Visit note: toy brand, camera drone for first flyers

The customer sells to gift and electronics shops and packs on its own line. Its buyers, aged eight and up, have outgrown toys that drift into the curtains. It wants a mini camera quadcopter with prop guards, 100,000 a year.

What they need:
- It fits the pocket of their existing gift-box tray, 155 x 130 x 55 mm, ready to fly.
- It weighs 85 g at most with its battery. It carries nothing but itself.
- It hovers for six minutes on a charge, and holds its place indoors when the sticks are let go.
- It sends a live VGA picture to a phone at 40 m. The view can be set anywhere from straight ahead to straight down.
- It obeys their own 2.4 GHz handset, which has the stop button, at 70 m.
- A wall, a curtain or a flat hand must not reach the blades.
- It survives a 1 m fall onto a wooden floor.
- A child can change the battery without tools. It charges from the micro USB type B cable that they already pack.
- It can be seen in a dim room, and shows its state on top.

Use is indoors and on calm evenings, 5 to 35 °C. It must pass EN 71-1 and EN 62115.

They will pay 13 US dollars ex works, with battery and without handset. That is tight, and they said so twice.

Our side is the usual toy factory: toolroom, injection presses, blow moulding and vacuum forming, spray and pad printing, ultrasonic welding, board assembly and hand lines. Around us are suppliers of die castings, springs, turned parts, stampings, rubber, film, foam, motors, cells, cable sets and radio modules.

**Design reasoning**

## What six minutes and a 1 m fall ask

The craft comes to 78 g, so each rotor lifts 19.5 g in hover. I budget 28 W for that. A cell of 3.7 V and 0.6 Ah holds 2.22 Wh. Over six minutes that allows only 22 W; at 28 W it is flat in 4.8 minutes.

For the fall I assume a stop within 3 mm, or 1000 / 3 = 333 times weight. The 19 g battery pack then pulls at 62 N, and a 3.1 g motor with its propeller at 10 N.

## Four ducts in a gift-box pocket

| Choice | Taken | Alternative | Why it loses |
|---|---|---|---|
| Rotor | 41 mm propeller in a 57 mm duct | 49 mm in a 65 mm duct, filling the 130 mm length | takes less power, but torque for the same lift grows with diameter: 0.91 x 49/41 = 1.09 mN m, when the motor is already too weak for the smaller one; and the pocket has no play left |
| Motor | brushed, direct | brushless | lasts longer, but needs four three-phase controllers; the price rules it out |
| Guards | moulded with the upper shell | four clip-on cages | 400,000 more parts a year to mould and fit |
| Camera tilt | by hand, held by friction | servo | adds a motor, gears and a channel for a view that can be set before take-off |
| Battery | in the belly | above the flight board | a 14.1 mm pack there takes the room of the power key's plunger and the status wiring |

The rotors stand 80 mm apart across and 56 mm along. The ducts are 57 mm wide, so each pair along a side runs together. The body lies between the pairs: battery below, flight board in the middle, camera in the nose.

Each duct has two walls. The upper shell carries the bell mouth and the lower frame the cone. The lamp strings lie in a groove at the seam between them, and the hollow behind takes the wiring.

## Keeping hands off the blades

The duct's outside lies 8 mm beyond the blade tips. A 19 mm ring on three forked spokes stands over each hub, with its top at 40.5 mm against the hub's 30.4. By itself it would leave a 15 mm gap to the duct and a 16.6 mm hole, and from below there would be 19.6 mm between leg and duct: a finger fits each of them. So three more rings lie round it and a small one inside, on three arms. Under the blades three rings lie across the struts, with a short strut between each two long ones. No opening is wider than 4.1 mm, about half a child's fingertip. These bars weigh about 5 g and cost some thrust. The tips clear the bore by 3.8 mm. That tolerates moulded parts and knocks, but gives up most of a close duct's extra thrust.

## Torque at the rotors

The motor is a 716 coreless type, 7 x 16.5 mm with a 1 mm shaft.

| State | Speed, rpm | Torque per motor, mN m |
|---|---|---|
| Hover | 36,300 | 1.1 x (36.3/40)² = 0.91 |
| Full throttle | 40,000 | 1.1 |
| Bare motor, rated | 50,000 | 0.8 |
| Current limit | – | 2.5 |

Full thrust is (40/36.3)² = 1.21 times the hover's. That lifts the craft, but leaves little to climb and correct with, and nothing for a load. What the guards' bars take from the thrust isn't in these figures: beyond 1 - 1/1.21 = 17%, even full throttle wouldn't lift it. It asks 1.1 mN m of a motor rated at 0.8, and even hover asks more than the rating, so the 716 is too weak. The motor's own bushes are the only bearings. At the limit its can needs 2.5 / 3.5 = 0.7 N of grip against turning. Three crush ribs, 0.08 mm tight over 11 mm, are to give that and leave air round the can; their grip at the loosest fit, in warm ABS that creeps, has to be worked out. A snap cap keeps the motor down. Windows in the leg and slots in the cap let air past.

## A pack that a child can pull

The pack slides in from the tail. A sprung tongue drops a catch into the belly's floor. Its end is a thumb tab under a fixed shelf, so one pinch frees the pack and grips it.

At the limit the motors draw 4 x 4.45 = 17.8 A and the electronics 0.5 A. That is 18.3 A, just over the 0.6 x 30 = 18 A of the 30C cell; the 0.96 Ah one needs 18.3 / 0.96 = 19.1C for the same current, and more if the new motors draw more. The fuse and the blade connector are rated 20 A, to be checked against the new motors. The USB socket is in the pack's front, so it charges only outside the craft, away from the motors.

## Holding the view

The head turns on two 3 mm stubs. A 3 x 1.5 O-ring is squeezed into a gap of about 1.1 mm beside it. The 3 g head, 5 mm off its axis, needs 0.15 mN m; I expect 3 to 10 from the ring, to be tested. Lugs stop the head level and straight down.

## Pieces and how they are made

| Pieces | Material | Process | What it asks of the shape |
|---|---|---|---|
| Lower frame, upper shell, belly, power key | ABS | injection moulding | walls of 0.95 to 1.2 mm; shut-off edges lean 3° |
| Camera shells, lens ring | ABS | injection moulding | gates hidden underneath |
| Motor caps, propellers | PP | injection moulding | loops open from above, so no slides |
| Battery case, lid, cell tray | PP | injection moulding | one slide, over the thumb tab |
| Feet | TPE | injection moulding | head soft enough to strip from the mould |
| Status panel, lens window | PC film | die cutting | flat |
| Cell pad, barometer foam | foam | die cutting | flat |
| Three boards | FR4 | etched, reflowed | flat; heavy copper in the flight and battery boards, for the motors' current |

At 100,000 a year and an assumed 30 s cycle, one cavity for the frame runs 830 hours. In each duct the mould's halves meet between the guards' bars, so these need no slides.

Bought: motors, cell, thermistor, connectors, both cameras, Wi-Fi video module, lamp strings, tact switch, O-ring and 18 screws of one size, 1.4 x 4. A downward camera and a barometer hold the hover.

## Wires

Each motor's two leads climb the leg and run along the wide strut under the cap's tongue, out of the blades' way. The nose camera's ribbon has a loop for the tilt. The status harness has five poles and the video harness four, so they can't be swapped.

## Assembly and service

Feet, motors and caps go into the frame. Belly, downward camera, video module, camera head, flight board, lamps and propellers follow. The upper shell closes it with ten screws from below, and the pack goes in last. Changing a propeller means taking out those ten screws: that is the price of moulded-in guards.

## Check against the brief

| Target | Verdict |
|---|---|
| 155 x 130 x 55 mm | met: 137 x 116 x 49, with the camera at its longest, part-way down |
| 85 g | missed: as drawn it is inside, with 76.5 g of pieces and 1.5 g allowed for the boards' small parts and thin leads, 78 g in all. But the larger cell takes about 8 g, which makes 86, and stronger motors and a deeper pack come on top. Where that weight can be saved has to be worked out, and the whole is yet to be weighed |
| Six minutes | missed: 4.8 on paper with the cell run flat. The cell must grow: at the 85 g limit hover takes 28 x (85/78)^1.5 = 31.9 W, so with an assumed tenth in reserve it needs 31.9 x 0.1 / 0.9 = 3.5 Wh, or about 0.96 Ah and 8 g more than now. Its pack is deeper, so the belly has to be laid out anew. What the guards' bars take from the thrust comes on top and is to be measured |
| Holds its place | open: the 716 leaves little thrust to correct with, so to be tested with the stronger motors |
| Picture at 40 m, control at 70 m | to be tested, as is the handset's stop button, which is to open all four motor switches |
| View ahead to down | travel met: 0 to 90°; the ring's hold in between to be tested |
| Wall, curtain, flat hand | met by size for a wall and a flat hand: the duct stands 8 mm beyond the tips, and no opening is over 4.1 mm; hard push and loose curtain to be tested |
| 1 m fall | the strength of the battery's catch, at 62 x 27/19 = 88 N with the larger cell, and of the motor caps' loops has to be worked out, then tested |
| Battery change, micro USB | met: no tools, micro USB B; the pull for a child's hand to be tested |
| Seen in the dim, state on top | 24 duct lamps and a panel lit by status lamps; brightness to be tested |
| 5 to 35 °C | to be tested, above all the motors in their ABS legs |
| EN 71-1, EN 62115 | to be tested. The openings over and under the blades are 4.1 mm at most, too narrow for a child's finger; whether a hard push bends the bars onto the blades is part of the test |
| 13 dollars | not costed; brushed motors, hand tilt and moulded-in guards serve it, the larger cell and stronger motors don't. All pieces have to be priced before release |

Other weak spots:
- The centre of mass lies about 3 mm aft, so the rear motors hover near 1.00 mN m, a quarter over their rating. The larger cell, 23 mm aft, moves the centre to about 5 mm: at the 85 g limit they then need 0.91 x 85/78 x 33/28 = 1.17, more than the 716 gives at full throttle. The motor must be one rated above the rear pair's hover torque at the final weight and with the guards' bars in the stream, with half as much again in bursts for climbing and steering, which may cost grams and money. It has yet to be chosen, and the legs and caps drawn to its size.
- The pack covers the belly's grille, so little air reaches the video module. The grille has to move ahead of the pack, and the module's heat at 35 °C be worked out.
- The power key works easily over its plunger, but needs about 10 N on its symbol, which has to move 10 mm forward, over the plunger.

The model below still has the 0.6 Ah cell and the 716 motors. I won't release it until both are changed: they cut the flight short.

design.py (build123d, millimetres) builds the pieces and their assembly, and ends with product, the parts list, where each made piece names the folder of its shop programs. Its other words: bodies: what moves as one, the first standing still; joins: how the copies of a body hold; joints: a tree, each at 0 in the pose drawn; after: joints that move first; holds_by: the pair that keeps a setting, or hand, or load; stops: copies that meet at the end of a range; followers: pushed along until they touch; cables: drawn only; order: each copy with the way it comes from, and how far; show: about six seconds of the product at work; set: formed after fitting; comes_out: pulls right out; limbs: a latch, tab or flap that bends as part of its piece; yearly: how many are made in a year; spec: the ratings, loads, sizes and flows of such a product; drives: what moves each axis; balances: it walks, flies, swims or balances. Part 1 of 3:

FILE: design.py
"""Mini camera quadcopter with prop guards. The nose points to -y, the craft's left side to +x."""

import functools
import math

from build123d import *


WALL, TOP_WALL, KEY_WALL = 0.95, 1.1, 1.2  # the ABS mouldings, the upper shell with its long flow, and the power key
DRAFT, LEAST_DRAFT = 1, 0.55
SHUT_OFF = 3  # the lean of edges along which a mould's halves shut on each other
ROOT_R = 0.5  # in the corners between walls, and at the roots of ribs and bosses
PLAY, LEAD_IN = 0.1, 0.6

# Rotors: place, hand (1 anticlockwise from above), and the blade's angle at rest.
# Each rear propeller is of the other hand than the one ahead of it, or yaw couldn't be steered apart from roll
ROTOR_X, ROTOR_Y = 40, 28
ROTORS = {"front left": (1, -1, -1, 34), "front right": (-1, -1, 1, -34), "rear right": (-1, 1, -1, 42), "rear left": (1, 1, 1, -36)}

# Ducts: a bell mouth on the upper shell, a cone on the frame. Bearings count from outboard toward the nearer end of the craft.
DUCT_R, BORE_R, BORE_DRAFT, BELL_R, RIM_R = 28.5, 24.4, 4, 2.7, 0.8
DECK_Z, RIM_Z, SEAT_Z, FLOOR_Z = 31.2, 29.9, 26, 22.8
CONE_TOP_R, CONE_FOOT_R, LIP_R = 28.3, 25.1, 24.2
GATE_PAD_W, GATE_PAD_H = 3.6, 0.65
NOTCH_BEARING, WEB_BEARING, TAIL_BEARING = -64, 134, 123
BOSS_AT, BOSS_D, BOSS_Z, POST_D = 26.3, 4.4, 24, 3.1
SCREW_BEARINGS, PIN_BEARING, WING_SCREW_X = (60, 138), -33, 33
SCREW, PILOT_D, PILOT_DEPTH, CLEAR_D, HEAD_ROOM_D = "TAPPING 1.4x4", 1.1, 3.7, 1.7, 2.9
PIN_D, PIN_HOLE_D = 1.4, 1.7

# Duct lamps: a string of six in each rim. They glow through a pale shell; a dark one lets their light out through slits in the ducts' seam.
LAMP_COUNT, LAMP_PITCH, LAMP_BEARING = 6, 38, 31
LAMP_R, LAMP_L, LAMP_W, LAMP_H, STRING_D, STRING_ARC = 24.95, 1, 0.5, 0.45, 0.25, 196  # 0402 lamps on two enamelled wires
STRING_GROOVE_W, STRING_Z, OUTLET_BEARING = 0.56, 25.5, -82

# Outline in plan: web between the front ducts, notch between each rear duct and the tail, tail corner and tip
WEB_X, WEB_Y, FOOT_WEB_Y, FOOT_WEB_BEARING = 14, -45.6, -41.6, 147
TOP_TAIL = ((15.2, 45.8), (8.5, 52.5), 53.3)
FOOT_TAIL = ((15.4, 43), (12.8, 47.2), 47.8)

# Canopy rows: y, crown z, crease x and z, shoulder x and z, foot x, width of the blend into the deck
CANOPY = [
    (-60, 46.6, 11.4, 45.6, 13.6, 42.5, 14.2, 0.8),
    (-50, 48.0, 11.7, 46.8, 13.7, 43.5, 14.3, 0.8),
    (-40, 48.4, 11.9, 47.2, 13.9, 43.5, 14.4, 0.8),
    (-30, 48.3, 11.9, 47.1, 14.0, 43.0, 14.5, 1.2),
    (-20, 47.8, 11.8, 46.6, 14.1, 42.0, 15.2, 3.0),
    (-10, 46.9, 11.6, 45.7, 13.8, 41.0, 16.4, 5.5),
    (0, 45.7, 11.3, 44.5, 13.5, 39.8, 16.8, 6.5),
    (10, 44.2, 11.0, 43.1, 13.2, 38.8, 16.4, 5.5),
    (20, 42.5, 10.7, 41.4, 12.8, 37.8, 15.4, 3.2),
    (30, 40.5, 10.3, 39.5, 12.5, 36.4, 14.8, 2.0),
    (40, 38.0, 9.7, 37.1, 12.0, 34.8, 14.6, 2.0),
    (50, 34.7, 8.9, 33.9, 10.8, 32.7, 12.8, 2.0),
    (60, 30.2, 8.0, 29.6, 9.4, 30.2, 10.8, 2.0),
]
DECK_REACH = 75

# Nose cheeks: the side view of their tips, and the opening for the camera between them
PARTING_Z, CHEEK_Z = 30.5, 24.5
CHEEK_ROOT_X, CHEEK_TIP_X, CHEEK_FACET_X, CHEEK_FACET = 14, 13, 10.7, 42
CHEEK_TOP, CHEEK_KNEE, CHEEK_BROW, CHEEK_FRONT, CHEEK_CHIN = (-39, 48.6), (-51.3, 45.6), (-55, 39.5), (-55.6, PARTING_Z), (-50.9, CHEEK_Z)
CHEEK_HOLLOW_Y, CHEEK_PIT = -50.1, (11.5, -52.4)
OPENING_X, OPENING_Y, BULKHEAD_Y, BULKHEAD_Z = 10.2, -35.4, -33.3, 37

# Guards
GUARD_R, GUARD_Z, GUARD_T, GUARD_H = 9.5, 40.5, 1.2, 1.7  # width of the bars
DOME_R, DOME_Z, FORK_R, FORK_END_R, PAD_Z, PAD_TOP, SPOKE_BLEND = 37, 5.2, 17.5, 26.4, 29.5, 32.1, 0.6
FORK_W, FORK_T = 5.2, 1.3
SPOKE_BEARINGS = (60, 180, 300)
FINGER_RINGS = (22.2, 18.2, 13.8, 4.4)  # outer radii of the slimmer rings that keep fingers out, from the outermost in

# Details of the back
SEAM_Y, SEAM_END_Z, GROOVE_W, GROOVE_DEPTH = 2.3, 35.3, 0.5, 0.25
PANEL_Y, PANEL_Z, PANEL_TILT, PANEL_W, PANEL_L, PANEL_T, PANEL_R, PANEL_FRAME = -17, 48.4, 4, 10.5, 15.2, 0.5, 0.8, 1.3
KEY_FRONT, KEY_REAR, KEY_NOTCH_FRONT, KEY_NOTCH_REAR, KEY_GAP = (9.2, 15.3), (7.4, 48.4), (2.1, 43.1), (3.1, 48.4), 0.25
KEY_SIGN_Y, KEY_SIGN_D = 30.4, 5
KEY_PIN_Y, KEY_ROOT_X, KEY_TAIL_X, KEY_TAIL_Y, PLUNGER_D, PLUNGER_GAP = 45.6, 6.4, 5.8, 51, 2.4, 0.4

# Pods, struts and caps
MOTOR_D, MOTOR_L, MOTOR_Z, SHAFT_D, SHAFT_OUT = 7, 16.5, 6.25, 1, 5  # 716 coreless motor
POD_R, POD_Z, POD_TOP = 4.6, 2.2, 19.2
POD_WINDOW_W, POD_WINDOW_Z, POD_WINDOW_FOOT_W, POD_WINDOW_FOOT_Z = 2.1, 15.5, 2.5, 4
SEAT_R, GRIP_R, GRIP_W = 3.53, 3.46, 0.7  # three crush ribs grip the can
DUCTING_W, DUCTING_R, CHANNEL_W = 3.8, 6.2, 1.9
STRUT_BEARING, STRUT_T, STRUT_H, STRUT_RISE, STRUT_BLEND, STRUT_SLOT_R = -120, 1.1, 3.2, 0.33, 0.8, 21.5
BARB_Z, BARB_W, BARB_OUT, CLIP_R, CLIP_OUT = 18, 2.2, 0.5, 15, 0.2
CAP_TOP, CAP_WALL, LOOP_W, LOOP_T, LOOP_Z, LOOP_TOP = 23.8, 0.9, 4.8, 0.7, 16.7, 21.9
LOOP_ROOT, CAP_PLAY = 21.5, 0.15
FOOT_D = 4.9
FOOT_STEM_D, FOOT_HEAD_D, FOOT_RIM, FOOT_TIP_D, FOOT_LEAD_IN = 2.8, 3.4, 0.2, 2.4, 30
GRILLE, GRILLE_T = ((9.8, 17.6), (15, 19.5), (20.2, 21.4)), 1.2  # rings under the blades: outer radius and underside; their width and height

# Propellers. Blade rows: radius, leading edge, trailing edge, pitch angle
HUB_D, HUB_Z, HUB_TOP, BLADE_Z, BLADE_T = 6.2, 24.4, 30.4, 26.6, 0.75  # blade thickness
BLADE = [(2.5, 1.6, -1.8, 34), (6, 2.4, -3.3, 30), (9.5, 2.8, -4.5, 25), (13, 2.8, -3.9, 21), (17, 2.2, -2.6, 17), (20.4, 1.3, -1.4, 14)]
BORE_D, LAND_D = 1.1, 0.92  # three lands in the bore grip the shaft

# Chin and belly
BELLY_Z, BELLY_TOP_X, BELLY_FOOT_X, BELLY_CHAMFER, BELLY_CORNER_R = 7.5, 14.6, 12.9, 1.2, 1.5
SPLIT_TOP_Y, SPLIT_FOOT_Y, BELLY_TOP_Y, BELLY_FOOT_Y = -4.6, -5.4, 47, 44.6
CHIN_FOOT_Y, CHIN_TIP_Y, CHIN_TIP_Z, CHIN_WINDOW_Y = -20, -49, 24.4, -36.8
SCOOP_X, SCOOP_Z, SCOOP_TOP_Y, SCOOP_FOOT_Y, SCOOP_R = 11.3, 15, -25.5, -21, 2
FLOW_Y, FLOW_RING_D, FLOW_EYE_D, FLOW_SIZE = -11.8, 7, 4, 6
BELLY_PORT, CHIN_PORT, PORT_D = (-8, -16.5), (5.5, -23.3), 4
VENT_Y, VENT_PITCH, VENT_L, VENT_W, VENT_COUNT, VENT_RIM, VENT_RECESS = -1.5, 3, 17, 1.4, 4, 0.4, 0.35
BELLY_SCREW_X, BELLY_SCREW_YS, BELLY_PIN_Y = 12.8, (3, 36), 19

# Camera head, about its pivot
PIVOT_Y, PIVOT_Z = -46, 35.6
STUB_D, STUB_END, COLLAR_D, COLLAR_LEAD_IN, RING_CORD, LUG_DROP, LUG_H, LUG_L = 3, 11.9, 4.8, 0.4, 1.5, 3.5, 2.5, 3.2
HEAD_W, HEAD_H, HEAD_FRONT, HEAD_SEAM, HEAD_REAR, HEAD_R, HEAD_EDGE_R, HEAD_WALL = 18.6, 22, -8.7, 2.7, 8.7, 6, 2.5, 1.05
HEAD_STEP_W, HEAD_STEP = 12, 0.8
SNOUT_D, SNOUT_Y, LENS_SEAT_Y, LENS_RING_D, LENS_RING_BORE, LENS_RING_T, WINDOW_T = 15, -10.4, -9.1, 13, 10.8, 1.05, 0.5
WINDOW_W, WINDOW_R = 11, 3.1  # its edge, under the ring
SENSOR_SIZE, SENSOR_T, BARREL_D, BARREL_L, RIBBON_Z, FIN_Z = 8, 2.5, 5.6, 4, -7.5, 3.2
BEARING_X, BEARING_T, BEARING_W = 10.4, 1.3, 5.6

# Boards
PCB_T = 0.8
FLIGHT_W, FLIGHT_FRONT, FLIGHT_REAR, FLIGHT_Z, FLIGHT_WING_X, FLIGHT_WING_Y = 25, -24, 25, 27, 18.8, 11.7
FLIGHT_SCREWS, FLIGHT_REST, LEDGE_Y = ((0, 0), (-9, 22.5)), (9, 22.5), -18
SWITCH_AT, SWITCH_SIZE, SWITCH_H, SWITCH_TRAVEL, BUTTON_D = (0, 20.5), 5.2, 1.5, 0.25, 2
BARO_AT, FOAM_SIZE, FOAM_T = (8.5, 17.5), 5, 3
MOTOR_PLUG_Y, DUCT_PLUG_AT, VIDEO_PLUG_AT, STATUS_PLUG_AT, ANTENNA_AT = 5.15, (6.7, 2), (9.4, -19.9), (-9.4, -19.3), (-3.4, -22.4)
STATUS_W, STATUS_L, STATUS_Z, STATUS_PIN_Y, STATUS_PAD_Y, STATUS_PITCH = 11, 22, 43, 9, -11.2, 2
VIDEO_W, VIDEO_FRONT, VIDEO_REAR, VIDEO_Z, VIDEO_SCREWS, FLOW_SOCKET_X = 20, -34, -11, 20, ((-7.5, -29), (7.5, -29)), -5

# Battery pack, but for the lip under the tail
PACK_X, PACK_FRONT, PACK_Z, PACK_TOP, PACK_DRAFT, PACK_WALL, PACK_R = 11.1, -3.8, 8.5, 22.6, 0.6, 0.8, 1.5
SPIGOT, SHEAR = 0.95, 0.2  # the lid's shear joint: its depth and its interference
CELL_W, CELL_L, CELL_T, CELL_Y, CELL_Z, TAB_X, TAB_W, TAB_T = 20, 40, 8, 3.2, 12.8, 4.6, 3, 0.2  # 802040 pouch cell
NTC_W, NTC_L, NTC_T, NTC_Z, NTC_PITCH = 3, 5, 0.5, 14.5, 1.4
TAB_FOLD_Z, NTC_FOLD_Z = 20.3, 17.6  # the crests of the slack in the tabs and the thermistor's leads
TRAY_X, TRAY_WALL, TRAY_TOP, TRAY_FOOT = 10.15, 0.75, 20, 5.5
PAD_W, PAD_L, PAD_T, FOAM_R = 18, 16, 1.5, 0.8
PACK_BOARD_X, PACK_BOARD_REAR, STUDS, STUD_D, STUD_PROUD, STUD_HEAD_D = 9.1, 22.1, ((-7.2, 16.6), (6.6, 14.2)), 1.5, 2.3, 2.8
TONGUE_W, TONGUE_T, TONGUE_TIP_T, TONGUE_ROOT, TONGUE_SLOT, BEAM_W, GRIP_END, SHELF_Z = 15.2, 2.2, 1.2, 25, 1, 2.8, 50.5, 12.9
LIP_Y, LIP_Z, CATCH_Y, CATCH_W, CATCH_H, CATCH_PLAY, LATCH_ANGLE = 42.2, 6.2, 38.3, 6, 0.8, 0.2, 6
USB_X, USB_W, USB_H = -4.4, 8, 2.8  # micro USB B, over its flare
PORT_LEAN = 3

# Blade connector of 2.5 mm pitch: the socket on the pack's board, the plug under the flight board
PLUG_X, PLUG_Z, PLUG_W, PLUG_L, FLANGE_W, FLANGE_T, POCKET_Z = 5.4, 13.4, 8, 3.55, 10.6, 1.2, 18
BLADE_PITCH, CONTACT_T, CONTACT_H, CONTACT_L, TAIL_PITCH, TAIL_D = 2.5, 0.6, 2.8, 4, 2, 1
SOCKET_L, SOCKET_H, SOCKET_SLOT = 5.5, 7, 1.3

FLOOR_TOP, BELLY_TOP, PACK_FLOOR = FLOOR_Z + WALL, BELLY_Z + WALL, PACK_Z + PACK_WALL
PACK_RIM, PACK_BOARD_TOP, TRAY_Z, PLUG_Y = PACK_TOP - PACK_WALL, PACK_FLOOR + PCB_T, CELL_Z - TRAY_WALL, PACK_FRONT - 0.15
POLES = (-BLADE_PITCH, 0, BLADE_PITCH)  # minus, thermistor, plus
PLUG_TAILS = [(PLUG_X + x, PLUG_Y - (PLUG_L + row * TAIL_PITCH) / 2) for x in POLES for row in (-1, 1)]
BASE = (Align.CENTER, Align.CENTER, Align.MIN)


def tan(degrees):
    return math.tan(math.radians(degrees))


def on_duct(side, end, r, bearing):
    """A point in plan, r from the rotor axis on that side and end."""
    return side * (ROTOR_X + r * math.cos(math.radians(bearing))), end * (ROTOR_Y + r * math.sin(math.radians(bearing)))


def round_ducts(r, *bearings):
    return [on_duct(side, end, r, bearing) for side, end, *_ in ROTORS.values() for bearing in bearings]


def at_rotors(bearing=0):
    """A place on each rotor axis, its x along that bearing."""
    return [Pos(side * ROTOR_X, end * ROTOR_Y) * Rot(Z=end * bearing if side > 0 else 180 - end * bearing) for side, end, *_ in ROTORS.values()]


def both_sides(x, *ys):
    return [(side * x, y) for y in ys for side in (1, -1)]


def turned(*points):
    """A solid of revolution about z through (r, z) corners."""
    with BuildPart() as solid:
        with BuildSketch(Plane.XZ):
            Polygon(*points, align=None)
        revolve(axis=Axis.Z)
    return solid.part


def pins(places, d, z0, z1, taper=DRAFT):
    """Round posts or holes, d across at z0, that narrow toward z1."""
    post = turned((0, z0), (d / 2, z0), (d / 2 - abs(z1 - z0) * tan(taper), z1), (0, z1))
    return [Pos(*place) * post for place in places]


def boss(d, z0, z1, taper=DRAFT):
    """A post d across on a wall at z0, with a round at its root. It narrows toward z1."""
    way, foot = math.copysign(1, z1 - z0), d / 2 + ROOT_R + PLAY
    with BuildPart() as post:
        with BuildSketch(Plane.XZ) as half:
            Polygon(
                (0, z0 - way * PLAY), (foot, z0 - way * PLAY), (foot, z0), (d / 2, z0), (d / 2 - abs(z1 - z0) * tan(taper), z1), (0, z1),
                align=None,
            )
            fillet(half.vertices().sort_by_distance((d / 2, z0))[0], ROOT_R)
        revolve(axis=Axis.Z)
    return post.part


def block(x0, x1, y0, y1, z0, z1, taper=0):
    """A rib, pad or pocket of that size at z0, that narrows toward z1."""
    seat = Plane(((x0 + x1) / 2, (y0 + y1) / 2, z0), x_dir=(1, 0, 0), z_dir=(0, 0, z1 - z0))
    with BuildPart() as solid:
        with BuildSketch(seat):
            Rectangle(abs(x1 - x0), abs(y1 - y0))
        extrude(amount=abs(z1 - z0), taper=taper)
    return solid.part


def slab(plane, width, *points):
    """A polygon on that plane, as wide to each side of it."""
    with BuildPart() as solid:
        with BuildSketch(plane):
            Polygon(*points, align=None)
        extrude(amount=width / 2, both=True)
    return solid.part


def blended(body, features, mode=Mode.SUBTRACT, radius=ROOT_R):
    """A room less its ribs and bosses, or a body with them, rounded where they meet."""
    with BuildPart() as solid:
        add(body)
        add(features, mode=mode)
        on = lambda edge, shapes: any(skin.distance_to(edge @ 0.4) < 1e-3 for shape in shapes for skin in shape.shells())
        new = solid.edges(Select.LAST)
        fillet([edge for edge in solid.edges() if edge in new and on(edge, features) and on(edge, [body])], radius)
    return solid.part


def pair(shape):
    return [shape, shape.mirror(Plane.YZ)]


def in_ducts(shape):
    """A shape about the rear left rotor's axis, and its mirror images in the other ducts."""
    rear = Pos(ROTOR_X, ROTOR_Y) * shape
    return pair(rear) + pair(rear.mirror(Plane.XZ))


def plan(z, r, web_y, tail, inset=0, web_bearing=WEB_BEARING):
    """The outline of ducts, webs and tail at height z."""
    (notch_x, notch_y), (corner_x, corner_y), tip_y = tail
    r, waist_x = r - inset, ROTOR_X + ROTOR_Y / tan(-NOTCH_BEARING)
    web, notch, corner = (WEB_X, web_y + inset), (notch_x, notch_y - 1.25 * inset), (corner_x - 0.45 * inset, corner_y - 1.25 * inset)
    with BuildSketch(Plane.XY.offset(z)) as outline:
        with BuildLine():
            Line((0, web[1]), web)
            front = ThreePointArc(*(on_duct(1, -1, r, b) for b in (web_bearing, 0, NOTCH_BEARING)))
            rear = ThreePointArc(*(on_duct(1, 1, r, b) for b in (NOTCH_BEARING, 0, TAIL_BEARING)))
            SagittaArc(web, front @ 0, 0.35)
            ThreePointArc(front @ 1, (waist_x - math.hypot(waist_x - ROTOR_X, ROTOR_Y) + r, 0), rear @ 0)
            Line(rear @ 1, notch)
            SagittaArc(notch, corner, -0.4)
            mirror(about=Plane.YZ)
            ThreePointArc(corner, (0, tip_y - 1.25 * inset), (-corner[0], corner[1]))
        make_face()
    return outline.sketch


# Upper shell


@functools.cache
def canopy(depth=0):
    """The crowned back, its flanks and the deck that they blend into, depth under the skin."""
    deck, sections = DECK_Z - depth, []
    for y, crown, crease_x, crease_z, shoulder_x, shoulder_z, foot, blend in CANOPY:
        crease = (crease_x - 0.65 * depth, crease_z - 0.9 * depth)
        poles = [
            crease, (shoulder_x - depth, shoulder_z - 0.5 * depth),
            (foot - depth - (foot - shoulder_x) / 3, (shoulder_z + 2 * DECK_Z) / 3 - 0.5 * depth), (foot - depth, deck),
        ]
        poles += [(foot + blend * k, deck) for k in (1, 2, 3)] + [(DECK_REACH, deck)]
        flanks = [Edge.make_bspline([(side * x, y, z) for x, z in poles], [0, 0, 0, 0, 1, 2, 3, 4, 9, 9, 9, 9], 3) for side in (1, -1)]
        back = Edge.make_three_point_arc((crease[0], y, crease[1]), (0, y, crown - depth), (-crease[0], y, crease[1]))
        under = Wire.make_polygon([(DECK_REACH, y, deck), (DECK_REACH, y, 20), (-DECK_REACH, y, 20), (-DECK_REACH, y, deck)], close=False)
        sections.append(Wire([back, *flanks, *under.edges()]))
    return Solid.make_loft(sections)


@functools.cache
def deck(depth=0):
    """The canopy with its four bell mouths."""
    bore = lambda z: BORE_R + depth + (z - SEAT_Z) * tan(BORE_DRAFT)
    with BuildPart() as body:
        add(canopy(depth))
        with Locations(at_rotors()):
            add(turned((0, 19), (bore(19), 19), (bore(37), 37), (0, 37)), mode=Mode.SUBTRACT)
        cones = body.faces().filter_by(GeomType.CONE).edges()
        fillet([edge for edge in cones if edge.bounding_box().min.Z > SEAT_Z], BELL_R - depth)
    return body.part


def nose_waste(depth=0):
    """What lies ahead of the cheeks: their rounded tips, each with a facet on its outer edge."""
    sections = []
    for x in (-16, -CHEEK_FACET_X, CHEEK_FACET_X, 16):
        back = (abs(x) - CHEEK_FACET_X) * tan(CHEEK_FACET)
        top, knee = (CHEEK_TOP[0], CHEEK_TOP[1] - depth - 0.4 * back), (
            CHEEK_KNEE[0] + 0.6 * depth + 0.55 * back, CHEEK_KNEE[1] - 0.8 * depth - 0.6 * back,
        )
        brow, front, chin = ((y + depth + back, z) for y, z in (CHEEK_BROW, CHEEK_FRONT, (CHEEK_FRONT[0] + 1, CHEEK_Z) if depth else CHEEK_CHIN))
        at = lambda y, z: Vector(x, y, z)
        brow_line = Edge.make_spline([at(*p) for p in (top, knee, brow, front)], [(0, -1, -0.08), (0, -0.02, -1)], parameters=[0, 11, 18, 27])
        curl = Edge.make_bezier(at(*front), at(front[0] + 0.1, front[1] - 2.6), at(chin[0], chin[1] - 0.2))
        rest = Wire.make_polygon([at(chin[0], chin[1] - 0.2), at(chin[0], 18), at(-65, 18), at(-65, 55), at(top[0], 55), at(*top)], close=False)
        sections.append(Wire([brow_line, curl, *rest.edges()]))
    return Solid.make_loft(sections, ruled=True)


def cheek_block(inset=0, lean=DRAFT):
    """The nose between the cheeks' flat outer faces, which lean away from the parting."""
    with BuildPart() as nose:
        with BuildSketch(Plane.XY.offset(PARTING_Z)) as seat:
            Polygon(*both_sides(CHEEK_ROOT_X - inset, WEB_Y + 0.5 + 3 * inset), *both_sides(CHEEK_TIP_X - inset, -57)[::-1], align=None)
        for reach, taper in ((52 - PARTING_Z, DRAFT), (CHEEK_Z - PARTING_Z - 3 * inset, lean)):
            extrude(seat.sketch, amount=abs(reach), dir=(0, 0, math.copysign(1, reach)), taper=taper)
    return nose.part


@functools.cache
def shell_room(depth=TOP_WALL):
    """The hollow under the upper shell."""
    with BuildPart() as reach:
        extrude(plan(21, DUCT_R, WEB_Y, TOP_TAIL, depth), amount=31)
        add(cheek_block(depth, -DRAFT))
    with BuildPart() as room:
        add(deck(depth))
        add(reach.part, mode=Mode.INTERSECT)
        add(nose_waste(depth), mode=Mode.SUBTRACT)
    return room.part


def guard_dome(drop):
    """The flat-topped dome that the guard lies in, drop under its skin."""
    with BuildPart() as dome:
        with Locations((0, 0, DOME_Z)):
            Sphere(DOME_R - drop)
        with Locations((0, 0, FLOOR_Z)):
            Cylinder(FORK_END_R + drop, GUARD_Z - drop - FLOOR_Z, align=BASE, mode=Mode.INTERSECT)
    return dome.part


def pad_y(z):
    """Half the width of a fork's pad at height z."""
    return FORK_W / 2 + 0.05 + (PAD_TOP - z) * tan(SHUT_OFF)


def pad_notch():
    """The gap between a fork's prongs, where it runs on down into the pad."""
    top = PAD_TOP + 1
    y = FORK_W / 2 - FORK_T - 0.05 + (top - PAD_TOP) * tan(SHUT_OFF)
    return block(0, DUCT_R, -y, y, top, PAD_Z, SHUT_OFF)


def guard():
    """A ring on three forked spokes, with slimmer rings round and inside it; each fork stands on a pad of the duct's wall."""
    with BuildSketch() as spoke:
        Rectangle(FORK_R + PLAY, GUARD_T, align=(Align.MIN, Align.CENTER))
        with Locations((FORK_R + PLAY, 0)):
            Rectangle(GUARD_T / 2, GUARD_T + 2 * (SPOKE_BLEND + PLAY), align=(Align.MIN, Align.CENTER))
        fillet(spoke.vertices().group_by(Axis.X)[1].sort_by(Axis.Y)[1:3], SPOKE_BLEND)
    with BuildSketch() as rings:
        for r in FINGER_RINGS:
            Circle(r)
            Circle(r - WALL, mode=Mode.SUBTRACT)
        with PolarLocations(0, 3, SPOKE_BEARINGS[0]):  # the arms that carry the innermost
            Rectangle(GUARD_R - GUARD_T / 2, GUARD_T, align=(Align.MIN, Align.CENTER))
    with BuildSketch(Plane.XY.offset(SEAT_Z)) as bars:
        with PolarLocations(0, 3, SPOKE_BEARINGS[0]):
            with Locations((FORK_R + 6, 0)):
                RectangleRounded(12, FORK_W, 1.8)
                RectangleRounded(12 - 2 * FORK_T, FORK_W - 2 * FORK_T, 0.7, mode=Mode.SUBTRACT)
            add(spoke.sketch)
        Circle(GUARD_R)
        Circle(GUARD_R - GUARD_T, mode=Mode.SUBTRACT)
        fillet(bars.vertices().filter_by(lambda v: v.Y and math.isclose(math.hypot(v.X, v.Y), GUARD_R)), SPOKE_BLEND)
        add(rings.sketch)
    with BuildPart() as pad:
        add(turned((LIP_R + 0.1, SEAT_Z), (BORE_R + 0.5, SEAT_Z), (BORE_R + 1.2, PAD_Z), (FORK_END_R - 0.4, DECK_Z - 0.8), (LIP_R, PAD_TOP)))
        add(block(0, DUCT_R, -pad_y(SEAT_Z - 1), pad_y(SEAT_Z - 1), SEAT_Z - 1, PAD_TOP + PLAY, SHUT_OFF), mode=Mode.INTERSECT)
        add(pad_notch(), mode=Mode.SUBTRACT)
    with BuildPart() as cage:
        extrude(bars.sketch, amount=20)
        add(guard_dome(0), mode=Mode.INTERSECT)
        add(guard_dome(GUARD_H), mode=Mode.SUBTRACT)
        with PolarLocations(0, 3, SPOKE_BEARINGS[0]):
            add(pad.part)
    return cage.part


def key_outline(gap):
    """The power key in plan, gap inside its opening."""
    half = [KEY_FRONT, KEY_REAR, KEY_NOTCH_REAR, KEY_NOTCH_FRONT]
    with BuildSketch(Plane.XY.offset(25)) as outline:
        Polygon(*half, *((-x, y) for x, y in half[::-1]), align=None)
        if gap:
            offset(amount=-gap, kind=Kind.INTERSECTION)
        fillet(outline.vertices().group_by(Axis.Y)[0], 2 - gap)
        fillet(outline.vertices().filter_by_position(Axis.Y, 40, 55), 0.6)
    return outline.sketch


PANEL_PLANE = Plane.XY.offset(PANEL_Z).shift_origin((0, PANEL_Y, PANEL_Z)).rotated((-PANEL_TILT, 0, 0))
KEY_ROOT_Y = KEY_NOTCH_FRONT[1] - 1.2
RIM_SCREWS, WING_SCREWS = round_ducts(BOSS_AT, *SCREW_BEARINGS), both_sides(WING_SCREW_X, 0)
SHELL_SCREWS = RIM_SCREWS + WING_SCREWS
SHELL_PINS = round_ducts(BOSS_AT, PIN_BEARING)
STATUS_PINS = [(0, PANEL_Y + STATUS_PIN_Y), (2, PANEL_Y - STATUS_PIN_Y)]


def camera_opening():
    with BuildPart() as opening:
        with BuildSketch(Plane.XY.offset(CHEEK_Z - 1)):
            with Locations((0, OPENING_Y - 15)):
                RectangleRounded(2 * OPENING_X, 30, 1)
        extrude(amount=28, taper=LEAST_DRAFT)
    return opening.part


@functools.cache
def shell_fittings():
    """The camera's bearings, and the pins that hang inside the upper shell."""
    with BuildPart() as bearing:  # its rear face stops the head looking down
        add(block(BEARING_X - 0.2, BEARING_X + BEARING_T + 0.2, PIVOT_Y - BEARING_W / 2 - 0.2, PIVOT_Y + LUG_DROP + 0.1, 48, PIVOT_Z + PLAY, DRAFT))
        add(block(BEARING_X + 0.5, 15, PIVOT_Y - BEARING_W / 2 + 0.2, PIVOT_Y + BEARING_W / 2 - 0.2, 48, PIVOT_Z + STUB_D, DRAFT))
        with Locations((BEARING_X, PIVOT_Y, PIVOT_Z)):
            Cylinder(STUB_D / 2 + PLAY, 10, rotation=(0, 90, 0), mode=Mode.SUBTRACT)
    with BuildPart() as fittings:
        add(pair(bearing.part))
        add(pins(STATUS_PINS, PIN_D, STATUS_Z + PCB_T, STATUS_Z - 0.4, 3))
        add(pins([(0, KEY_PIN_Y)], PIN_D + 0.1, 37, 33.2, 0))
    return fittings.part


def shell_hollow():
    """The room under the upper shell, less all that hangs in it. Its creases are rounded, as are the roots of the cheeks' tips, the bulkhead and the posts."""
    with BuildPart() as room:
        add(shell_room())
        creases = room.edges().filter_by(lambda edge: edge.bounding_box().size.Y > 80)
        tail = room.edges().filter_by(lambda edge: edge.center().Y > TOP_TAIL[0][1] and abs(edge.center().X) < TOP_TAIL[0][0])
        fillet(creases + tail.filter_by(lambda edge: edge.bounding_box().min.Z > RIM_Z), 0.8 * TOP_WALL)
    rooted = [
        *pair(block(CHEEK_FACET_X - 1, 14, -57, CHEEK_HOLLOW_Y, 48, CHEEK_Z - 1, DRAFT)),
        block(-15, 15, BULKHEAD_Y - 0.1, BULKHEAD_Y + TOP_WALL + 0.2, 48, BULKHEAD_Z, LEAST_DRAFT),
        *pins(STATUS_PINS, 2.6, 48, STATUS_Z + PCB_T), *pins(WING_SCREWS, POST_D + 0.3, DECK_Z - PLAY, SEAT_Z),
    ]
    with BuildPart() as bands:  # behind the seam, so that the wall stays even, and from the camera's opening to the status panel
        add(block(-20, 20, SEAM_Y - 1.5, SEAM_Y + 1.5, 50, SEAM_END_Z - 1, DRAFT))
        add(block(-PANEL_W / 2 - PANEL_FRAME, PANEL_W / 2 + PANEL_FRAME, OPENING_Y - 1, PANEL_Y - 4, 50, 45, DRAFT))
        add(canopy(TOP_WALL + GROOVE_DEPTH), mode=Mode.SUBTRACT)
    with BuildPart() as hollow:
        add(blended(room.part, rooted))
        add([bands.part, shell_fittings()], mode=Mode.SUBTRACT)
    return hollow.part


def rim_rounding():
    """What the round takes off the free edge of the ducts."""
    with BuildPart() as waste:
        with BuildSketch(Plane.XZ):
            with BuildLine():
                top, side = (DUCT_R - RIM_R, DECK_Z + 0.03), (DUCT_R + 0.03, DECK_Z - RIM_R)
                SagittaArc(top, side, 0.17 * RIM_R)
                Polyline(side, (DUCT_R + 0.03, DECK_Z + 0.03), top)
            make_face()
        revolve(axis=Axis.Z, revolution_arc=TAIL_BEARING - NOTCH_BEARING - 2)
    return in_ducts(Rot(Z=NOTCH_BEARING + 1) * waste.part)


@functools.cache
def make_upper_shell():
    with BuildPart() as rim:
        extrude(plan(RIM_Z, DUCT_R, WEB_Y, TOP_TAIL), amount=22)
        add(pins(round_ducts(0, 0), 2 * (DUCT_R - 1.4), SEAT_Z - 2, RIM_Z + 1, 0))
        add(pins(WING_SCREWS, 2 * POST_D, SEAT_Z - 2, RIM_Z + 1, 0))
        add(cheek_block())
    with BuildPart() as posts:
        add(pins(RIM_SCREWS + SHELL_PINS, POST_D, DECK_Z - TOP_WALL + 0.1, SEAT_Z))
        add(pins(round_ducts(0, 0), 2 * (BORE_R + 0.9), SEAT_Z - 1, DECK_Z, 0), mode=Mode.SUBTRACT)
    with BuildPart() as seam:
        add(block(-20, 20, SEAM_Y - GROOVE_W / 2, SEAM_Y + GROOVE_W / 2, SEAM_END_Z, 50))
        add(canopy(GROOVE_DEPTH), mode=Mode.SUBTRACT)
    with BuildPart() as shell:
        add(deck())
        add(rim.part, mode=Mode.INTERSECT)
        add([nose_waste(), *rim_rounding()], mode=Mode.SUBTRACT)
        add([place * guard() for place in at_rotors()])
        with BuildSketch(PANEL_PLANE.offset(-2.2)):
            RectangleRounded(PANEL_W + 2 * PANEL_FRAME + 1.2, PANEL_L + 2 * PANEL_FRAME + 1.2, 2.4)
        extrude(amount=2.2, taper=20)
        add(shell_hollow(), mode=Mode.SUBTRACT)
        with BuildPart(mode=Mode.SUBTRACT):  # the liners end on the frame's lips
            add(block(-70, 70, WEB_Y + 1.5, 60, 20, SEAT_Z))
            add(pair(block(15, 70, -60, WEB_Y + 1.5, 20, SEAT_Z)))
            add(block(-14.2, 14.2, WEB_Y - 0.15, WEB_Y + 1.6, 20, RIM_Z, 0.7))  # and the cheeks ahead of its front
        add(posts.part)
        add(pins(SHELL_PINS, PIN_D, SEAT_Z, SEAT_Z - 1.4, 3))
        add(camera_opening(), mode=Mode.SUBTRACT)
        add(seam.part, mode=Mode.SUBTRACT)
        extrude(key_outline(0), amount=25, mode=Mode.SUBTRACT)
        with BuildSketch(PANEL_PLANE):
            RectangleRounded(PANEL_W + 2 * PLAY, PANEL_L + 2 * PLAY, 0.9)
        extrude(amount=-PANEL_T, mode=Mode.SUBTRACT)
        with BuildSketch(Plane.XY.offset(STATUS_Z + PCB_T)):  # the panel's light comes through here
            with Locations((0, PANEL_Y)):
                RectangleRounded(8, 12, PANEL_R)
        extrude(amount=6, mode=Mode.SUBTRACT)
        add(
            pins(SHELL_SCREWS, PILOT_D, SEAT_Z, SEAT_Z + PILOT_DEPTH, LEAST_DRAFT) + pins(both_sides(*CHEEK_PIT), 1.4, CHEEK_Z - 1, PARTING_Z - 0.5),
            mode=Mode.SUBTRACT,
        )
    return shell.part


@functools.cache
def make_power_key():
    """Fast at its tail, under the shell; its free end carries the plunger."""
    with BuildPart() as sign:
        with BuildSketch(Plane.XY.offset(35)):
            with Locations((0, KEY_SIGN_Y)):
                Circle(KEY_SIGN_D / 2 + GROOVE_W / 2)
                Circle(KEY_SIGN_D / 2 - GROOVE_W / 2, mode=Mode.SUBTRACT)
                Rectangle(2.4, KEY_SIGN_D, align=(Align.CENTER, Align.MAX), mode=Mode.SUBTRACT)
            with Locations((0, KEY_SIGN_Y - 1.7)):
                SlotOverall(2.8, GROOVE_W, rotation=90)
        extrude(amount=10)
        add(canopy(GROOVE_DEPTH), mode=Mode.SUBTRACT)
    bridge = [block(-KEY_ROOT_X, KEY_ROOT_X, KEY_ROOT_Y, KEY_REAR[1] - PLAY, 25, 45), block(-KEY_TAIL_X, KEY_TAIL_X, KEY_PIN_Y, KEY_TAIL_Y, 25, 45)]
    with BuildPart() as root:
        add(bridge)
        add(canopy(TOP_WALL + 0.04), mode=Mode.INTERSECT)
    with BuildPart() as hollow:
        add(canopy(KEY_WALL))
        with BuildPart(mode=Mode.SUBTRACT):
            add(bridge)
            add(canopy(TOP_WALL + KEY_WALL), mode=Mode.SUBTRACT)
        add(pins([SWITCH_AT], PLUNGER_D, 43, FLIGHT_Z + PCB_T + SWITCH_H + PLUNGER_GAP), mode=Mode.SUBTRACT)
    with BuildPart() as key:
        extrude(key_outline(KEY_GAP), amount=25)
        add(canopy(), mode=Mode.INTERSECT)
        add(root.part)
        add(hollow.part, mode=Mode.SUBTRACT)
        add(sign.part, mode=Mode.SUBTRACT)
        add(pins([(0, KEY_PIN_Y)], PIN_HOLE_D, 30, 40, 0), mode=Mode.SUBTRACT)
    return key.part


def make_status_panel():
    with BuildPart() as panel:
        with BuildSketch():
            RectangleRounded(PANEL_W, PANEL_L, PANEL_R)
        extrude(amount=PANEL_T)
    return panel.part


# Lower frame. A pod is drawn with its wide strut along +x.

THIN_BEARINGS, BARB_BEARINGS = (120, 240), (60, 180, 300)


def strut_top(r):
    return POD_TOP + max(r - DUCTING_R, 0) * STRUT_RISE


def along_strut(width, r0, r1, low, high):
    """A bar that follows the wide strut's top, between two distances under it."""
    stations = [r0, *([DUCTING_R] if r0 < DUCTING_R else []), r1]
    return slab(Plane.XZ, width, *((r, strut_top(r) - low) for r in stations), *((r, strut_top(r) - high) for r in stations[::-1]))


def pod_room():
    """The motor's seat, and the way for its leads up the pod and along the strut."""
    mouth = POD_TOP - 0.4
    rib = slab(Plane.XZ, GRIP_W, (GRIP_R, POD_Z), (4.2, POD_Z), (4.2, mouth), (SEAT_R + 0.17, mouth), (GRIP_R, mouth - 1))
    with BuildPart() as riser:
        add(block(0, DUCTING_R - WALL + 0.05, 0.01 - CHANNEL_W / 2, CHANNEL_W / 2 - 0.01, POD_TOP + 1, POD_Z + WALL, LEAST_DRAFT))
        fillet(riser.edges().group_by(SortBy.LENGTH)[-1].sort_by(Axis.X)[-2:], ROOT_R + PLAY)
        fillet(riser.faces().sort_by(Axis.Z)[0].edges().sort_by(Axis.X)[1:], ROOT_R - PLAY)
    with BuildPart() as channel:
        add(along_strut(CHANNEL_W, DUCTING_R - 1.5, 26.6, STRUT_H - WALL, -1))
        fillet(channel.faces().filter_by(lambda face: face.normal_at().Z < -0.5).edges().filter_by(lambda edge: abs(edge.center().Y) > PLAY), ROOT_R)
    with BuildPart() as room:
        add(turned(
            (0, POD_Z + WALL), (SEAT_R, POD_Z + WALL), (SEAT_R + 0.16, mouth), (SEAT_R + 0.3, POD_TOP), (SEAT_R + 0.3, POD_TOP + 1), (0, POD_TOP + 1),
        ))
        fillet(room.faces().sort_by(Axis.Z)[0].edges(), ROOT_R)
        add([riser.part, channel.part])
        add(block(LIP_R - 1, 26.6, -CHANNEL_W / 2, CHANNEL_W / 2, FLOOR_TOP, SEAT_Z + 1))
        with PolarLocations(0, 3, BARB_BEARINGS[0]):
            add([block(2.1, 4, -0.58, 0.58, POD_Z, MOTOR_Z, DRAFT), rib], mode=Mode.SUBTRACT)
    return room.part


def pod_window():
    """A slot up the leg. Above its foot its edges on the skin are nearly upright; those in the bore lean, as does its back."""
    bore = lambda z: POD_WINDOW_FOOT_W / 2 + (POD_WINDOW_FOOT_Z - z) * tan(SHUT_OFF)
    with BuildPart() as window:
        for z, skin in ((POD_Z - 1, bore(POD_Z - 1)), (POD_WINDOW_FOOT_Z, POD_WINDOW_FOOT_W / 2), (POD_WINDOW_Z, POD_WINDOW_W / 2)):
            back = SEAT_R - PLAY - (POD_WINDOW_Z - z) * tan(SHUT_OFF)
            across = lambda r: bore(z) + (skin - bore(z)) * (r - SEAT_R) / (POD_R - SEAT_R)
            with BuildSketch(Plane.XY.offset(z)):
                Polygon(*((r, side * across(r)) for r, side in ((back, -1), (POD_R + 0.2, -1), (POD_R + 0.2, 1), (back, 1))), align=None)
        loft(ruled=True)
    return window.part


def strut_plan(width):
    """A strut from above, with the coves in which it meets the leg and the duct."""
    with BuildSketch() as flanks:
        Circle(LIP_R + 1)
        Circle(LIP_R + PLAY, mode=Mode.SUBTRACT)
        Circle(POD_R - PLAY)
        Rectangle(LIP_R + 0.5, width, align=(Align.MIN, Align.CENTER))
        fillet(flanks.vertices().filter_by(lambda corner: math.isclose(abs(corner.Y), width / 2)), STRUT_BLEND)
    return Pos(Z=POD_WINDOW_Z) * flanks.sketch


def pod():
    """A leg with two windows and three barbs, on one wide and two thin struts. Rings and three short struts keep fingers out."""
    with BuildPart() as thin:
        extrude(strut_plan(STRUT_T), amount=SEAT_Z - POD_WINDOW_Z)
        add(
            slab(
                Plane.XZ, 4, (3.8, POD_WINDOW_Z), (POD_R, POD_WINDOW_Z), (LIP_R + 0.2, FLOOR_Z + 0.05), (LIP_R + 0.6, FLOOR_Z + 1),
                (LIP_R + 0.6, 24.8), (POD_R, POD_TOP - 0.5), (3.8, POD_TOP - 0.5),
            ),
            mode=Mode.INTERSECT,
        )
    with BuildPart() as stay:  # a thin strut from the innermost ring out, clear of the cap's loops
        add(thin.part)
        add(pins([(0, 0)], 2 * GRILLE[0][0] - GRILLE_T, 10, 30, 0), mode=Mode.SUBTRACT)
    with BuildPart() as wide:
        extrude(strut_plan(DUCTING_W), amount=SEAT_Z - POD_WINDOW_Z)
        add(along_strut(DUCTING_W + 3, 3.8, LIP_R + 0.6, STRUT_H, 0), mode=Mode.INTERSECT)
        add(block(LIP_R - 2, DUCT_R, -4, 4, POD_TOP, FLOOR_Z), mode=Mode.SUBTRACT)
        with BuildPart():  # its keel runs out under the floor
            add(along_strut(DUCTING_W, LIP_R - 2, 26.6, STRUT_H, 0))
            add(block(LIP_R - 2, DUCT_R, -4, 4, POD_TOP, FLOOR_Z + PLAY), mode=Mode.INTERSECT)
        add(along_strut(CHANNEL_W, STRUT_SLOT_R, LIP_R, STRUT_H + 1, 0), mode=Mode.SUBTRACT)
    with BuildPart() as barb:
        add(turned((3.9, BARB_Z), (POD_R + BARB_OUT, BARB_Z), (POD_R + BARB_OUT, BARB_Z + 0.25), (POD_R - 0.1, POD_TOP), (3.9, POD_TOP)))
        add(block(0, 6, -BARB_W / 2, BARB_W / 2, 15, 20), mode=Mode.INTERSECT)
    with BuildPart() as leg:
        with BuildSketch(Plane((0, 0, POD_TOP), x_dir=(1, 0, 0), z_dir=(0, 0, -1))) as section:
            Circle(POD_R)
            Rectangle(DUCTING_R, DUCTING_W - 0.02, align=(Align.MIN, Align.CENTER))
            fillet(section.vertices().filter_by_position(Axis.X, 1, POD_R - PLAY), ROOT_R)
        extrude(amount=POD_TOP - POD_Z, taper=LEAST_DRAFT)
        chamfer(leg.faces().sort_by(Axis.Z)[0].edges(), 0.7)
        add(wide.part)
        add([turned((r - GRILLE_T, z), (r, z), (r, z + GRILLE_T), (r - GRILLE_T, z + GRILLE_T)) for r, z in GRILLE])
        with Locations([Rot(Z=b) for b in THIN_BEARINGS]):
            add(thin.part)
            add(pod_window(), mode=Mode.SUBTRACT)
        with Locations([Rot(Z=b) for b in BARB_BEARINGS]):
            add([barb.part, stay.part])
        add(pins([(0, 0)], FOOT_STEM_D, POD_Z - 1, POD_Z + 2, 0), mode=Mode.SUBTRACT)
    return leg.part


def tongue_clips(play):
    """Two lugs in the wide strut that key the cap's tongue."""
    return [
        Pos(0, side * CHANNEL_W / 2) * along_strut(2 * (CLIP_OUT + play), CLIP_R - 1 - play, CLIP_R + 1 + play, STRUT_H - 0.5, -play * 5)
        for side in (1, -1)
    ]


def belly_x(z):
    return BELLY_FOOT_X + (BELLY_TOP_X - BELLY_FOOT_X) * (z - BELLY_Z) / (FLOOR_Z - BELLY_Z)


def split_y(z):
    """The leaning joint between chin and belly."""
    return SPLIT_FOOT_Y + (SPLIT_TOP_Y - SPLIT_FOOT_Y) * (z - BELLY_Z) / (FLOOR_Z - BELLY_Z)


def tail_y(z):
    return BELLY_FOOT_Y + (BELLY_TOP_Y - BELLY_FOOT_Y) * (z - BELLY_Z) / (FLOOR_Z - BELLY_Z)


def tub(depth, top, *side_view, corner=0):
    """A length of the underbody, depth inside its skin: its side view, cut to the leaning flanks."""
    low = BELLY_Z + depth
    with BuildPart() as body:
        add(slab(Plane.YZ, 40, *side_view))
        add(
            slab(Plane.XZ, 130, *((side * (belly_x(z) - depth), z) for side, z in ((1, low - 1), (1, top + 1), (-1, top + 1), (-1, low - 1)))),
            mode=Mode.INTERSECT,
        )
        square = body.part
        under = body.faces().filter_by(lambda face: face.normal_at().Z < -0.5).edges()
        chamfer([edge for edge in under if abs(edge.center().X) > 5], BELLY_CHAMFER - 0.55 * depth)
        if corner:
            upright = [edge for edge in square.faces().sort_by(Axis.Y)[-1].edges() if abs(edge.center().X) > 5]
            add(square.fillet(corner, upright), mode=Mode.INTERSECT)
    return body.part


def chin(depth, top):
    slope = (CHIN_TIP_Z - BELLY_Z) / (CHIN_FOOT_Y - CHIN_TIP_Y)
    low, foot = BELLY_Z + depth, CHIN_FOOT_Y + 0.28 * depth
    return tub(depth, top, (split_y(low) - depth, low), (split_y(top) - depth, top), (foot - (top - low) / slope, top), (foot, low))


def scoop(depth):
    """The step under the chin."""
    x, z, lean = SCOOP_X + 3 * depth, SCOOP_Z + depth, (SCOOP_FOOT_Y - SCOOP_TOP_Y) / (SCOOP_Z - BELLY_Z)
    with BuildPart() as step:
        add(slab(Plane.YZ, 40, (-45, 5), (SCOOP_TOP_Y + 1.17 * depth + lean * (SCOOP_Z - 5), 5), (SCOOP_TOP_Y + 0.57 * depth, z), (-45, z)))
        add(block(-x - 0.2, x + 0.2, -46, 0, 4, 18, DRAFT), mode=Mode.INTERSECT)
        back = step.faces().sort_by(Axis.Y)[-1]
        fillet([edge for edge in back.edges() if abs(edge.center().X) > 1], SCOOP_R)
        if not depth:
            fillet(step.faces().sort_by(Axis.Z)[-1].edges().sort_by(Axis.Y)[1:], ROOT_R)
    return step.part

def cones(depth, past=0):
    """The ducts' outer cones with the webs between them, depth inside their skin. They are rounded into the floor and in the tail's notches."""
    top, low = RIM_Z - PLAY + past, FLOOR_Z + depth
    share = lambda z: (z - FLOOR_Z) / (RIM_Z - FLOOR_Z)
    mix = lambda a, b, z: tuple(mix(p, q, z) for p, q in zip(a, b)) if isinstance(a, tuple) else a + (b - a) * share(z)
    levels = [
        plan(
            z, *mix((CONE_FOOT_R, FOOT_WEB_Y, FOOT_TAIL), (CONE_TOP_R, WEB_Y + PLAY, TOP_TAIL), z), 1.1 * depth,
            mix(FOOT_WEB_BEARING, WEB_BEARING, z),
        )
        for z in (low, top)
    ]
    with BuildPart() as body:
        add(Solid.make_loft([level.face().outer_wire() for level in levels], ruled=True))
        if depth:
            fillet(body.faces().sort_by(Axis.Z)[0].edges(), 0.8)
        else:
            fillet([body.edges().sort_by_distance((side * FOOT_TAIL[0][0], FOOT_TAIL[0][1] + 1, SEAT_Z))[0] for side in (1, -1)], ROOT_R)
    return body.part


def nose(depth, past=0):
    """Behind the cheeks the chin's flanks run on up to the webs."""
    return chin(depth, RIM_Z - PLAY + past) & block(-20, 20, WEB_Y + 0.8 + 1.2 * depth, FOOT_WEB_Y + 3, RIM_Z + 1, 15, DRAFT)


def chin_coves():
    """The rounds in which the chin's flanks meet the floor."""
    root, low = (belly_x(FLOOR_Z), FLOOR_Z), FLOOR_Z - 2 * ROOT_R
    with BuildPart() as cove:
        with BuildSketch(Plane.XZ.offset(-SPLIT_TOP_Y + PLAY)) as section:
            Polygon((belly_x(low), low), root, (root[0] + 2 * ROOT_R, FLOOR_Z), (root[0] - ROOT_R, FLOOR_Z + ROOT_R), align=None)
            fillet(section.vertices().sort_by_distance(root)[0], ROOT_R)
        extrude(amount=SPLIT_TOP_Y - FOOT_WEB_Y - 2 * PLAY)
    return pair(cove.part)


def between_cheeks(inset=0):
    """The width of the frame's front wall, whose ends lean out."""
    x = lambda z: CHEEK_ROOT_X - 0.5 - inset + (z - CHIN_TIP_Z) * tan(SHUT_OFF)
    return slab(Plane.XZ, 130, *((side * x(z), z) for side, z in ((1, 20), (1, 32), (-1, 32), (-1, 20))))


def frame_hollow(depth, blend=0):
    """The frame's inside before any ribs or bosses, with that round between the step and the chin's flanks."""
    with BuildPart() as bowl:
        add(chin(depth, FLOOR_TOP + 0.3))
        add(scoop(depth), mode=Mode.SUBTRACT)
        if blend:
            flanks = bowl.edges(Select.LAST).filter_by(lambda edge: abs(edge.center().X) > SCOOP_X + 1.2 and edge.length > 3).sort_by(Axis.X)
            fillet(flanks.filter_by_position(Axis.Z, BELLY_Z, SCOOP_Z + depth + PLAY), blend)
        add(block(-20, 20, -55, WEB_Y + 1.2 + 1.2 * depth, 10, 30), mode=Mode.SUBTRACT)
        add([cones(depth, 0.3), nose(depth, 0.3)])
    return bowl.part


def chin_window():
    return block(-OPENING_X + 0.1, OPENING_X - 0.1, -55, CHIN_WINDOW_Y, PIVOT_Z + 1, 15, LEAST_DRAFT)


def plug_notch():
    """The battery plug's way down through the floor and the bulkhead. Its flange drops into a pocket that takes the pack's push and pull."""
    top, flange = FLOOR_TOP + 1, PLUG_Y - PLUG_L
    with BuildPart() as notch:
        add(block(PLUG_X - PLUG_W / 2 - 0.7, PLUG_X + PLUG_W / 2 + 0.7, flange, PLUG_Y + 0.8, top, PLUG_Z - 0.2, 3))
        add(block(PLUG_X - BLADE_PITCH - 0.9, PLUG_X + BLADE_PITCH + 0.9, PLUG_Y, PLUG_Y + CONTACT_L + 0.5, top, FLOOR_Z - 0.3))
        add(block(
            PLUG_X - FLANGE_W / 2 - 0.2, PLUG_X + FLANGE_W / 2 + 0.2, flange - 0.2, flange + FLANGE_T + 0.2, top, BELLY_TOP, LEAST_DRAFT,
        ))
    return notch.part


def air_notch():
    """Beside the plug, the bulkhead lets air from the belly's grille through to the video module."""
    return block(-10.5, -2.5, SPLIT_FOOT_Y - 2, SPLIT_TOP_Y + 0.8, FLOOR_TOP + 1, BELLY_TOP + 3, 3)


def ring_arc(r, width, z0, z1, start, end):
    """A length of ring between two angles."""
    with BuildPart() as arc:
        with BuildSketch(Plane.XZ.rotated((0, 0, start))):
            with Locations((r, (z0 + z1) / 2)):
                Rectangle(width, z1 - z0)
        revolve(axis=Axis.Z, revolution_arc=end - start)
    return arc.part


def lamp_places(bearing=0):
    return [Rot(Z=bearing + (k - (LAMP_COUNT - 1) / 2) * LAMP_PITCH) * Pos(X=LAMP_R) for k in range(LAMP_COUNT)]


def lamp_grooves():
    """Each string lies in a groove that the shell's liner covers. At each lamp it opens into the duct, and at its end into the wing."""
    with BuildPart() as groove:
        add(ring_arc(LAMP_R, STRING_GROOVE_W, STRING_Z, SEAT_Z + 0.5, OUTLET_BEARING, LAMP_BEARING + STRING_ARC / 2 + 1))
        with Locations(lamp_places(LAMP_BEARING)):
            add(slab(Plane.XZ, 2 * LAMP_L, (-1, STRING_Z - 0.6), *both_sides(LAMP_W / 2 + PLAY, STRING_Z)[::-1], (0.65, SEAT_Z + 0.05), (-1, SEAT_Z + 0.05)))
        add(Rot(Z=OUTLET_BEARING) * block(LAMP_R, LAMP_R + 1.4, -1.8, 1.8, STRING_Z, SEAT_Z + 0.5))
    return in_ducts(groove.part)


def make_lamp_string():
    with BuildPart() as string:
        add(ring_arc(LAMP_R, 2 * STRING_D - 0.04, 0, STRING_D, -STRING_ARC / 2, STRING_ARC / 2))
        with Locations(lamp_places()):
            Box(LAMP_W, LAMP_L, LAMP_H, align=BASE)
    return string.part


def lip(outside, start=0, end=360):
    """The ring that stands round a duct, between two angles, with a round at its root."""
    foot = outside + ROOT_R + PLAY
    with BuildPart() as ring:
        with BuildSketch(Plane.XZ.rotated((0, 0, start))) as section:
            Polygon((20, FLOOR_Z), (foot, FLOOR_Z), (foot, FLOOR_TOP), (outside, FLOOR_TOP), (outside - 0.03, SEAT_Z), (20, SEAT_Z), align=None)
            fillet(section.vertices().sort_by_distance((outside, FLOOR_TOP))[0], ROOT_R)
        revolve(axis=Axis.Z, revolution_arc=end - start)
    return ring.part


@functools.cache
def frame_fittings():
    """The lips and bosses that stand inside the frame, and the flow camera's pocket."""
    with BuildPart() as fittings:
        add(in_ducts(lip(LIP_R + 1.1)))
        add(in_ducts(lip(LIP_R + 1.65, -90, 146)))  # outboard, they are thicker for the lamps' grooves
        add(pins(RIM_SCREWS + SHELL_PINS, BOSS_D + 0.5, FLOOR_Z, SEAT_Z))
        for places, d, z0, z1 in (
            (WING_SCREWS, BOSS_D + 0.5, FLOOR_TOP, SEAT_Z), (FLIGHT_SCREWS, 3.2, FLOOR_TOP, FLIGHT_Z), ([FLIGHT_REST], 1.6, FLOOR_TOP, FLIGHT_Z),
            (VIDEO_SCREWS, 3.2, SCOOP_Z + WALL, VIDEO_Z),
        ):
            with Locations(*places):
                add(boss(d, z0, z1))
        add(block(-FLOW_SIZE / 2 - 1, FLOW_SIZE / 2 + 1, FLOW_Y - FLOW_SIZE / 2 - 1, FLOW_Y + FLOW_SIZE / 2 + 1, BELLY_Z, BELLY_TOP + 1))
        add(
            block(-FLOW_SIZE / 2 - PLAY, FLOW_SIZE / 2 + PLAY, FLOW_Y - FLOW_SIZE / 2 - PLAY, FLOW_Y + FLOW_SIZE / 2 + PLAY, BELLY_Z, BELLY_TOP + 2),
            mode=Mode.SUBTRACT,
        )
    return fittings.part


def frame_room():
    """The frame's hollow, rounded round the chin's bulkhead, less the boards' ledges and the plug's pocket, and the other fittings."""
    with BuildPart() as bowl:
        add(frame_hollow(WALL, ROOT_R))
        bulkhead = bowl.faces().sort_by_distance((0, SPLIT_FOOT_Y, (BELLY_Z + FLOOR_Z) / 2))[0]
        fillet(bulkhead.edges().sort_by(Axis.Z)[:-1], 0.8 * WALL)
    ribs = [
        *pair(block(VIDEO_W / 2 + 0.5, 16, LEDGE_Y - 0.6, LEDGE_Y + 0.6, BELLY_Z, FLIGHT_Z, 0.5)),
        *pair(block(VIDEO_W / 2 - 1.2, 16, LEDGE_Y + 3.4, LEDGE_Y + 4.6, BELLY_Z, VIDEO_Z, LEAST_DRAFT)),
        block(PLUG_X - FLANGE_W / 2 - 1.15, 16, PLUG_Y - PLUG_L - 1.15, SPLIT_TOP_Y, BELLY_Z, POCKET_Z, LEAST_DRAFT),
    ]
    with BuildPart() as room:
        add(blended(bowl.part, ribs))
        add(frame_fittings(), mode=Mode.SUBTRACT)
    return room.part
